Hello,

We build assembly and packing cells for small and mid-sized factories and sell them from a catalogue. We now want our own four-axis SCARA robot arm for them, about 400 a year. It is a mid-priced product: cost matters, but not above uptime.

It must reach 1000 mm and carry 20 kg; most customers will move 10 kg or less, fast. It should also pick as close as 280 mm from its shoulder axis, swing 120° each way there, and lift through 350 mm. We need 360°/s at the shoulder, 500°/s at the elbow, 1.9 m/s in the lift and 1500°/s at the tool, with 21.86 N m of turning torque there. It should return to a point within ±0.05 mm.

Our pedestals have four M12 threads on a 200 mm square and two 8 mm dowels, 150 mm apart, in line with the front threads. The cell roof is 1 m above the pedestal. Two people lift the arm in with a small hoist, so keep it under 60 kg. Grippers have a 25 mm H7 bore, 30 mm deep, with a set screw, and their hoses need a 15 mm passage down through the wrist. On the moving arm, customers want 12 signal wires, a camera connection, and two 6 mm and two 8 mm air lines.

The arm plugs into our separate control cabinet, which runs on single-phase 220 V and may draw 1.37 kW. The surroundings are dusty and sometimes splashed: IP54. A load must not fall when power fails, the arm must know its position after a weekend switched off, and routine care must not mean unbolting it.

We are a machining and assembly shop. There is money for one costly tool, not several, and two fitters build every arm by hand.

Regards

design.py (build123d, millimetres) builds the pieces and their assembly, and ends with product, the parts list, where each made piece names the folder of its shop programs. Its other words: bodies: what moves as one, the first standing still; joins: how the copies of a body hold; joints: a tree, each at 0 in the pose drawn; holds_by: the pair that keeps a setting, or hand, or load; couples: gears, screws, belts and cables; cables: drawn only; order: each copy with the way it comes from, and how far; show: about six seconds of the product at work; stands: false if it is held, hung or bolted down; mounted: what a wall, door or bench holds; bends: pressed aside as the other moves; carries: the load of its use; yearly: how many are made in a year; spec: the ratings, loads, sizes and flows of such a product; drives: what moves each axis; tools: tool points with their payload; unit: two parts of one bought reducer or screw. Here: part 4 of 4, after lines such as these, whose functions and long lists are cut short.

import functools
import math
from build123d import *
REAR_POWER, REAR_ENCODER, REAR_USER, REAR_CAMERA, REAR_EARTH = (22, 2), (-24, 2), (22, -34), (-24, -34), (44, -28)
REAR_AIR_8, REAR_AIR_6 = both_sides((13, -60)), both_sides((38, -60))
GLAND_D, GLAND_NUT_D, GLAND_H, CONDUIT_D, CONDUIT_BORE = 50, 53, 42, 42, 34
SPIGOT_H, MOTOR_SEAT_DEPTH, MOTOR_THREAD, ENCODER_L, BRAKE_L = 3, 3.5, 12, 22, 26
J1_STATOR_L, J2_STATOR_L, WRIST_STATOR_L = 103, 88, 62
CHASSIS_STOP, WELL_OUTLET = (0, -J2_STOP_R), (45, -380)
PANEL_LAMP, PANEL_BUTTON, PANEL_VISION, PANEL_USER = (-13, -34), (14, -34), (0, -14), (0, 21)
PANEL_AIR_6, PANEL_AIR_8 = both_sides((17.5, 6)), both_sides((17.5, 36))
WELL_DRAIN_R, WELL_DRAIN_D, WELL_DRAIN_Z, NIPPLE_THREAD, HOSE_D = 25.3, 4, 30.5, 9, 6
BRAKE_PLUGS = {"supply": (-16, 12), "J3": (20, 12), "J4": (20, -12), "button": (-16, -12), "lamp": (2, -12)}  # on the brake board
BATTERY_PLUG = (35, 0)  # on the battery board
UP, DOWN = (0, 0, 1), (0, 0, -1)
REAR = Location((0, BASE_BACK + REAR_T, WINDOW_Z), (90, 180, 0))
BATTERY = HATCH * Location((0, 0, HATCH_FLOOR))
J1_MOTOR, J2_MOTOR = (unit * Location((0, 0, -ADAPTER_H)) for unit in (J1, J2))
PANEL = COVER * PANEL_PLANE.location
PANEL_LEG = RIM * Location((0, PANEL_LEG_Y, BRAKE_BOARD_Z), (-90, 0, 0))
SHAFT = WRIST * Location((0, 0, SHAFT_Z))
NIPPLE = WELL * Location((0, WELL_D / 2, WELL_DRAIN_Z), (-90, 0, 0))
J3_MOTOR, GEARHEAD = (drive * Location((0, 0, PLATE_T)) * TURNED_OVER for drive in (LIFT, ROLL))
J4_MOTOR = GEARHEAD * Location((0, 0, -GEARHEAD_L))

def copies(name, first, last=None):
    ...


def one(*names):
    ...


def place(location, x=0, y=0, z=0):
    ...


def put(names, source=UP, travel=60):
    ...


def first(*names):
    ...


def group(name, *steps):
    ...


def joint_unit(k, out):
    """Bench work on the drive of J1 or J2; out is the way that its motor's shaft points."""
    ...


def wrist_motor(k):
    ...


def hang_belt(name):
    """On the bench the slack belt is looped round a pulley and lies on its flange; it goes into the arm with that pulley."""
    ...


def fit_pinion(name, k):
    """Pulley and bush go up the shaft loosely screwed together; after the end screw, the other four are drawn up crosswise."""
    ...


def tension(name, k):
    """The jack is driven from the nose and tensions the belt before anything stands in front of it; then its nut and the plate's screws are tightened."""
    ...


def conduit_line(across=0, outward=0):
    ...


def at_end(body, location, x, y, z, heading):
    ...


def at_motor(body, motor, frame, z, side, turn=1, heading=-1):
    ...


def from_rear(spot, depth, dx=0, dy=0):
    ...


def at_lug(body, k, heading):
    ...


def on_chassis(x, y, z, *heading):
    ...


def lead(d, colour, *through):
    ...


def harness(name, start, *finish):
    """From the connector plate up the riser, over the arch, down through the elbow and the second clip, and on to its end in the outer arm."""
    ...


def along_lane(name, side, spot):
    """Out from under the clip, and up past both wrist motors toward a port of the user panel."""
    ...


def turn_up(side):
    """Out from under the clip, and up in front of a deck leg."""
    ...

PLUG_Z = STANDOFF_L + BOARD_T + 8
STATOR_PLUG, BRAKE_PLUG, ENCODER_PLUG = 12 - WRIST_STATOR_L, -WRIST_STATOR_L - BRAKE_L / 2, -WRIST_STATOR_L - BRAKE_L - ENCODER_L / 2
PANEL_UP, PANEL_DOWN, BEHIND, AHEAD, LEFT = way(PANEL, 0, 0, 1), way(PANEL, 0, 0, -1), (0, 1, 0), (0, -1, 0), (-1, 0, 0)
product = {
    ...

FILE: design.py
    "tools": [{"on": "Shaft-1", "at": place(SHAFT), "payload_kg": 20}],
    # Rails, all from the cabinet, whose servo stages guard the motors against overload, and whose two-channel stop circuit cuts them, shorts their windings
    # and lets the brakes fall; the shorted windings brake J1 and J2, and let a released shaft sink only slowly:
    #   motor power, 3 x 220 V PWM with earth: power socket to J1 (6 A, 18 A peak), J2 (4.8 A, 14 A peak), J3 and J4 (2.8 A, 8.4 A peak), a lead each
    #   earth, 2.5 mm2: power socket to the stud in the connector plate, which lands on bare metal of the base, and on to a screw in the chassis
    #   24 V 1 A, two brake outputs and the drives-on signal: power socket to the brake board, and from there to the brakes of J3 and J4 (0.3 A each), the release button and the lamp
    #   5 V 0.6 A and RS-485: encoder socket to the four absolute encoders, a lead each
    #   3.6 V backup: two lithium cells on the battery board to the encoder socket, where it joins the four encoder leads; its pair lies in a loop, so that the hatch comes out still plugged in
    #   user lines: 12 cores (30 V 1.5 A), a camera lead, two 6 mm and two 8 mm air tubes, from the connector plate to the user panel
    # The harness is made up on the bench, with plugs at the arm's end and crimp contacts at the other. These tails pass through swivel, cover, conduit and riser, and
    # latch into the sockets of the connector plate; to change a lead or the cover they are unlatched and drawn back.
    # Its leads are torsion cable for 360 degrees a metre, greased and laid up with a long twist in a braided sleeve; they are drawn parallel and bare
    # Nothing grips them in swivel, elbow or conduit, so the 287 degrees of J1 and J2 together spread over the 1.25 m from clip to clip: 230 degrees a metre.
    # That asks 1.5 mm more length of the outer leads, which the arch gives as the bundle moves to the inside of its bore.
    "cables": [
        lead(CONDUIT_D, "black", *conduit_line()),  # a hollow corrugated conduit with a smooth sheath
        lead(7.5, "orange", ["base", place(REAR, REAR_POWER[0], REAR_POWER[1] - 9, -13), AHEAD], ["base", [-64, 98, 80], [-0.2, -0.75, -0.6]], ["base", [-32, 58, 46], [0.95, -0.3, 0]],
             at_motor("base", J1_MOTOR, 80, 12 - J1_STATOR_L, 1)),
        lead(5.5, "green", ["base", place(REAR, REAR_ENCODER[0], REAR_ENCODER[1] - 6, -13), AHEAD], ["base", [66, 100, 76], [0.2, -0.7, -0.7]], ["base", [30, 60, 34], [-0.95, -0.3, 0]],
             at_motor("base", J1_MOTOR, 80, -J1_STATOR_L - ENCODER_L / 2, -1)),
        *[lead(1.6, colour, at_end("base", BATTERY, BATTERY_PLUG[0] + pin, BATTERY_PLUG[1], PLUG_Z, 1), ["base", [46 + pin, 100, 157], AHEAD], ["base", [46 + pin, 75, 132], DOWN], ["base", [46 + pin, 100, 107], BEHIND],
               ["base", place(REAR, REAR_ENCODER[0] - 7 - pin, REAR_ENCODER[1], -13), BEHIND]) for colour, pin in (("red", -1.25), ("black", 1.25))],
        lead(3, "yellow", at_lug("base", 0, 1), ["base", [-54, 146, 105], AHEAD], ["base", [-43, 135, 106], [1, 0, 0.1]], ["base", [-32, 146, 107], BEHIND], ["base", place(REAR, REAR_POWER[0] + 10, REAR_POWER[1], -13), BEHIND]),
        harness("earth", [at_lug("base", 1, 1), ["base", [-48, 155, 53], [-0.1, -1, 0]]], on_chassis(14, 24, 136, 0.5, 0.8, -0.3), on_chassis(22, 52, 105, 0, 0, -1), at_lug("outer arm", 2, -1)),
        harness("J2 power", from_rear(REAR_POWER, 13, -8, -2), on_chassis(-5.5, 29, 145, -0.1, 0.95, -0.3), on_chassis(-7.5, 46, 121, 0, 0, -1), at_motor("outer arm", J2_MOTOR, 80, 12 - J2_STATOR_L, 1)),
        harness("J2 encoder", from_rear(REAR_ENCODER, 13, 6, 0), on_chassis(5.5, 29, 145, 0.1, 0.95, -0.3), at_motor("outer arm", J2_MOTOR, 80, -J2_STATOR_L - ENCODER_L / 2, -1)),
        harness("J3 power", from_rear(REAR_POWER, 13, 5, 6), on_chassis(-35, -18, 129, -0.5, -0.85, -0.1), on_chassis(-46, -86, 125, 0, -1, 0), at_motor("outer arm", J3_MOTOR, 60, STATOR_PLUG, 1)),
        harness("J3 encoder", from_rear(REAR_ENCODER, 13, -3, 5), on_chassis(35, -18, 129, 0.5, -0.85, -0.1), on_chassis(41, -86, 134, 0, -0.85, 0.5), at_motor("outer arm", J3_MOTOR, 60, ENCODER_PLUG, -1)),
        harness("J4 power", from_rear(REAR_POWER, 13, -3, 7), *turn_up(-1), at_motor("outer arm", J4_MOTOR, 60, STATOR_PLUG, 1)),
        harness("J4 encoder", from_rear(REAR_ENCODER, 13, 3, 6), *turn_up(1), on_chassis(33, -44, 226, *UP), at_motor("outer arm", J4_MOTOR, 60, ENCODER_PLUG, -1)),
        harness("brakes", from_rear(REAR_POWER, 13, 0, 0), on_chassis(9, -30, 128.5, 0.6, -0.8, -0.1), on_chassis(40, -86, 118, 0, -1, 0), on_chassis(36, -226, 130, 0, -1, 0),
                at_end("outer arm", PANEL_LEG, *BRAKE_PLUGS["supply"], PLUG_Z, -1)),
        harness("user", from_rear(REAR_USER, 11), *along_lane("signal", 1, PANEL_USER), on_chassis(24, -200, 204, -0.8, -0.55, 0.2), at_end("outer arm", PANEL, *PANEL_USER, -11, 1)),
        harness("vision", from_rear(REAR_CAMERA, 11), *along_lane("signal", -1, PANEL_VISION), on_chassis(-30, -234, 200, 0.8, -0.55, 0.2), at_end("outer arm", PANEL, *PANEL_VISION, -9, 1)),
        *[harness(f"air {tube} {name}", from_rear(rear[k], 14), *along_lane(f"air {tube}", side, ports[1 - k]), at_end("outer arm", PANEL, *ports[1 - k], -14, 1))
          for tube, rear, ports in ((8, REAR_AIR_8, PANEL_AIR_8), (6, REAR_AIR_6, PANEL_AIR_6)) for k, (name, side) in enumerate((("left", -1), ("right", 1)))],
        lead(4, "grey", at_end("outer arm", PANEL_LEG, *BRAKE_PLUGS["J3"], PLUG_Z, 1), at_motor("outer arm", J3_MOTOR, 60, BRAKE_PLUG, -1, -1)),
        lead(4, "grey", at_end("outer arm", PANEL_LEG, *BRAKE_PLUGS["J4"], PLUG_Z, 1), on_chassis(36, -215, 174, 0, 1, 0), on_chassis(32, -160, 174, -0.3, 1, 0), on_chassis(28, -138, 200, 0.1, 0.3, 1),
             at_motor("outer arm", J4_MOTOR, 60, BRAKE_PLUG, -1, -1)),
        *[lead(3, "grey", at_end("outer arm", PANEL_LEG, *BRAKE_PLUGS[name], PLUG_Z, 1), on_chassis(spot[0], -268, 165, 0, 0, 1), at_end("outer arm", PANEL, *spot, -14, 1))
          for name, spot in (("button", PANEL_BUTTON), ("lamp", PANEL_LAMP))],
        lead(HOSE_D, "white", at_end("outer arm", NIPPLE, 0, 0, 7, 1), on_chassis(23, WELL_OUTLET[1], 120, 1, 0, -0.2), on_chassis(*WELL_OUTLET, 94, *DOWN), on_chassis(*WELL_OUTLET, 1, *DOWN)),  # drains the well
    ],
    "order": [
        first("Base-1"),
        *joint_unit(1, UP), put("@J1 drive", UP, 200), put("@J1 reducer", UP, 80), put(copies("Case screw", 1, 16)), put(copies("Sealing washer M16", 1, 2)), put(copies("J1 stop screw", 1, 2)),
        group("riser", first("Riser flange-1"), put("Riser-1")),
        put("Riser O-ring-1"), put("Riser plate-1"), put(copies("Riser screw", 1, 4)), put("@riser"), put(copies("Flange screw", 1, 4), UP, 180), put("Conduit gland-1"),
        group("inner arm", first("Inner arm-1"), put(copies("Core plug", 1, 4) + copies("J1 stop screw", 3, 4), DOWN), put(copies("J1 stop sleeve", 1, 2), DOWN), put(copies("Stop stud", 1, 2))),
        put("@inner arm", UP, 100), put(copies("Sealing washer M8", 1, 10) + ["Sealing washer M10-1"]), put(copies("Carrier screw", 1, 10)),
        put("Grease plug-1"), put("Drain screw-1", LEFT),  # each reducer is filled before its two plugs go in
        group("outer arm", first("Chassis-1"), *joint_unit(2, DOWN), put("@J2 drive", DOWN, 200), put("@J2 reducer", DOWN, 80), put(copies("Case screw", 17, 32) + one("Stop screw", "Breather"), DOWN),
              put("Stop sleeve-1", DOWN), put(copies("Dowel", 1, 2)), put("Ring terminal-3"), put("Lock washer-2"), put("Earth screw-1"),
              put(one("Nut bearing", "Spline nut"), UP, 130), put(copies("Nut screw", 1, 6), UP, 90), put("Spline pulley-1", UP, 80), put(copies("Spline pulley screw", 1, 4)),
              group("J4 drive", first(*one("Gearhead case", "Gearhead output", "Gearhead input")), put("Roll plate-1", DOWN), put(copies("Gearhead screw", 1, 4), DOWN), *fit_pinion("Roll", 2),
                    put(wrist_motor(2)), put(copies("Wrist screw", 5, 8), UP, 130), hang_belt("Roll belt-1")),
              put("@J4 drive", UP, 120), *tension("J4", 2),
              group("well", first("Shaft well-1"), put("Shaft wiper-1", DOWN, 50), put(one("Drop buffer", "Chimney gasket")), put("Hose nipple-1", BEHIND)),
              group("screw nut", first("Nut plate-1"), put(["Nut bearing-2", "Screw nut-1"]), put("@well"), put(copies("Well screw", 1, 6), DOWN), put("Screw pulley-1", DOWN),
                    put(copies("Screw pulley screw", 1, 4), DOWN), hang_belt("Lift belt-1")),
              put("@screw nut"), put(copies("Nut plate screw", 1, 4)),
              group("J3 drive", first(*wrist_motor(1)), put("Lift plate-1", DOWN), put(copies("Wrist screw", 1, 4), UP, 130), *fit_pinion("Lift", 1)),
              {"put": ["@J3 drive"], "path": [[0, -15, 0], [0, 0, 120]]}, *tension("J3", 1),  # its pinion goes down into the slack loop, and is drawn back into the teeth
              put("Shaft-1", DOWN, 620),  # it is screwed into its nuts and pushes out the sleeves that keep their balls
              put("Buffer-1", DOWN), put("Stop collar-1", DOWN), put("Pinch screw-1", (1, 0, 0)),
              put(copies("Deck leg", 1, 2), UP, 150), put(copies("Foot screw", 1, 4)), put("Clip post-1", LEFT, 20),
              group("deck", first("Conduit deck-1"), put(one("Panel O-ring 40", "Deck O-ring")), put(one("Swivel socket", "Swivel ring")), put("Swivel nut-1", DOWN)), put("@deck"), put(copies("Deck screw", 1, 4)),
              group("panel", first("User panel-1"), put(copies("Standoff screw", 5, 8), AHEAD), put(copies("Standoff", 5, 8), BEHIND),
                    put(["Panel O-ring 12-1"] + copies("Panel O-ring 14", 3, 4) + copies("Panel O-ring 16", 5, 8), PANEL_UP),
                    put(one("Lamp", "Release switch", "Release button", "Vision socket") + ["User socket-2"] + copies("Air union 6", 3, 4) + copies("Air union 8", 3, 4), PANEL_UP),
                    put(["Lock nut M12-1", "User socket nut-3"] + copies("Lock nut M14", 3, 4) + copies("Lock nut M16", 3, 5), PANEL_DOWN, 30), put(copies("Jack post", 1, 2) + ["Panel gasket-1"], PANEL_UP),
                    put("Brake board-1", BEHIND), put(copies("Board screw", 5, 8), BEHIND)),
              put("@panel"), put(copies("Foot screw", 5, 6)), put("Seam gasket-1", UP, 500)),
        put("@outer arm", UP, 100), put(copies("Sealing washer M8", 11, 20) + ["Sealing washer M10-2"], DOWN), put(copies("Carrier screw", 11, 20), DOWN), put("Grease plug-2", DOWN), put("Drain screw-2", LEFT),
        put("Elbow cap-1", DOWN), put(copies("Lid screw", 11, 14), DOWN),
        put("Harness clip-2", BEHIND), put("Clip screw-2", LEFT, 20),  # the harness is plugged into the outer arm; its tails stand free above the swivel
        put("Cover-1", UP, 500), put(copies("Cover screw", 1, 4)), put(copies("Panel screw", 1, 4), PANEL_UP), put("Stop nut-1"), put("Pinch screw-2", (1, 0, 0)),  # over the shaft and those tails
        put("Conduit elbow-1"), put("Harness clip-1", DOWN, 30), put("Clip screw-1", DOWN, 30),  # only now are the tails drawn through conduit and riser into the base
        group("connectors", first("Connector plate-1"), put(one("Panel O-ring 32", "Panel O-ring 25", "Sealing washer M4") + copies("Panel O-ring 16", 1, 4) + copies("Panel O-ring 14", 1, 2), BEHIND),
              put(one("Power socket", "Encoder socket", "User socket", "Camera socket", "Earth stud") + copies("Air union 6", 1, 2) + copies("Air union 8", 1, 2), BEHIND),
              put("Ring terminal-1", AHEAD), put("Ring terminal-2", AHEAD), put("Lock washer-1", AHEAD),
              put(one("Power socket nut", "Encoder socket nut", "Earth nut") + copies("User socket nut", 1, 2) + copies("Lock nut M14", 1, 2) + copies("Lock nut M16", 1, 2), AHEAD)),
        put("Rear gasket-1", BEHIND), put("@connectors", BEHIND), put(copies("Rear screw", 1, 8), BEHIND),
        group("battery", first("Battery hatch-1"), put("Hatch gasket-1", AHEAD), put(copies("Sealing washer M3", 1, 4), BEHIND), put(copies("Standoff screw", 1, 4), BEHIND),
              put(copies("Standoff", 1, 4), AHEAD), put("Battery board-1", AHEAD), put(copies("Board screw", 1, 4), AHEAD)),
        put("@battery", BEHIND), put(copies("Hatch screw", 1, 2), BEHIND),  # its lead is fetched through the opening and plugged in first
        put("Bottom gasket-1", DOWN), put("Bottom plate-1", DOWN), put(copies("Lid screw", 1, 10), DOWN),
    ],
    "show": [
        {"move": {"J1": 35, "J2": 70, "swivel": -70, "J4": -105}, "seconds": 1.1}, {"move": {"J3": -230}, "seconds": 0.6}, {"move": {"J3": -30}, "seconds": 0.5},
        {"move": {"J1": -70, "J2": -85, "swivel": 85, "J4": 245}, "seconds": 1.6}, {"move": {"J3": -230}, "seconds": 0.6}, {"move": {"J3": 0}, "seconds": 0.5},
        {"move": {"J1": 0, "J2": 0, "swivel": 0, "J4": 0}, "seconds": 1.2},
    ],
    "stands": False, "mounted": ["Base-1"],
    "carries": [{"on": ["Shaft-1"], "newtons": 200}],
    # Base, reducers, panel, conduit and the cover's seam are sealed, the shaft runs through a wiper, and the chimney and the J2 pocket drain to the outside
    "spec": {"grams": 53000, "volts": 220, "watts": 1370, "ip": 54, "loads": [{"joint": "J4", "newton_metres": 21.86}]},
}
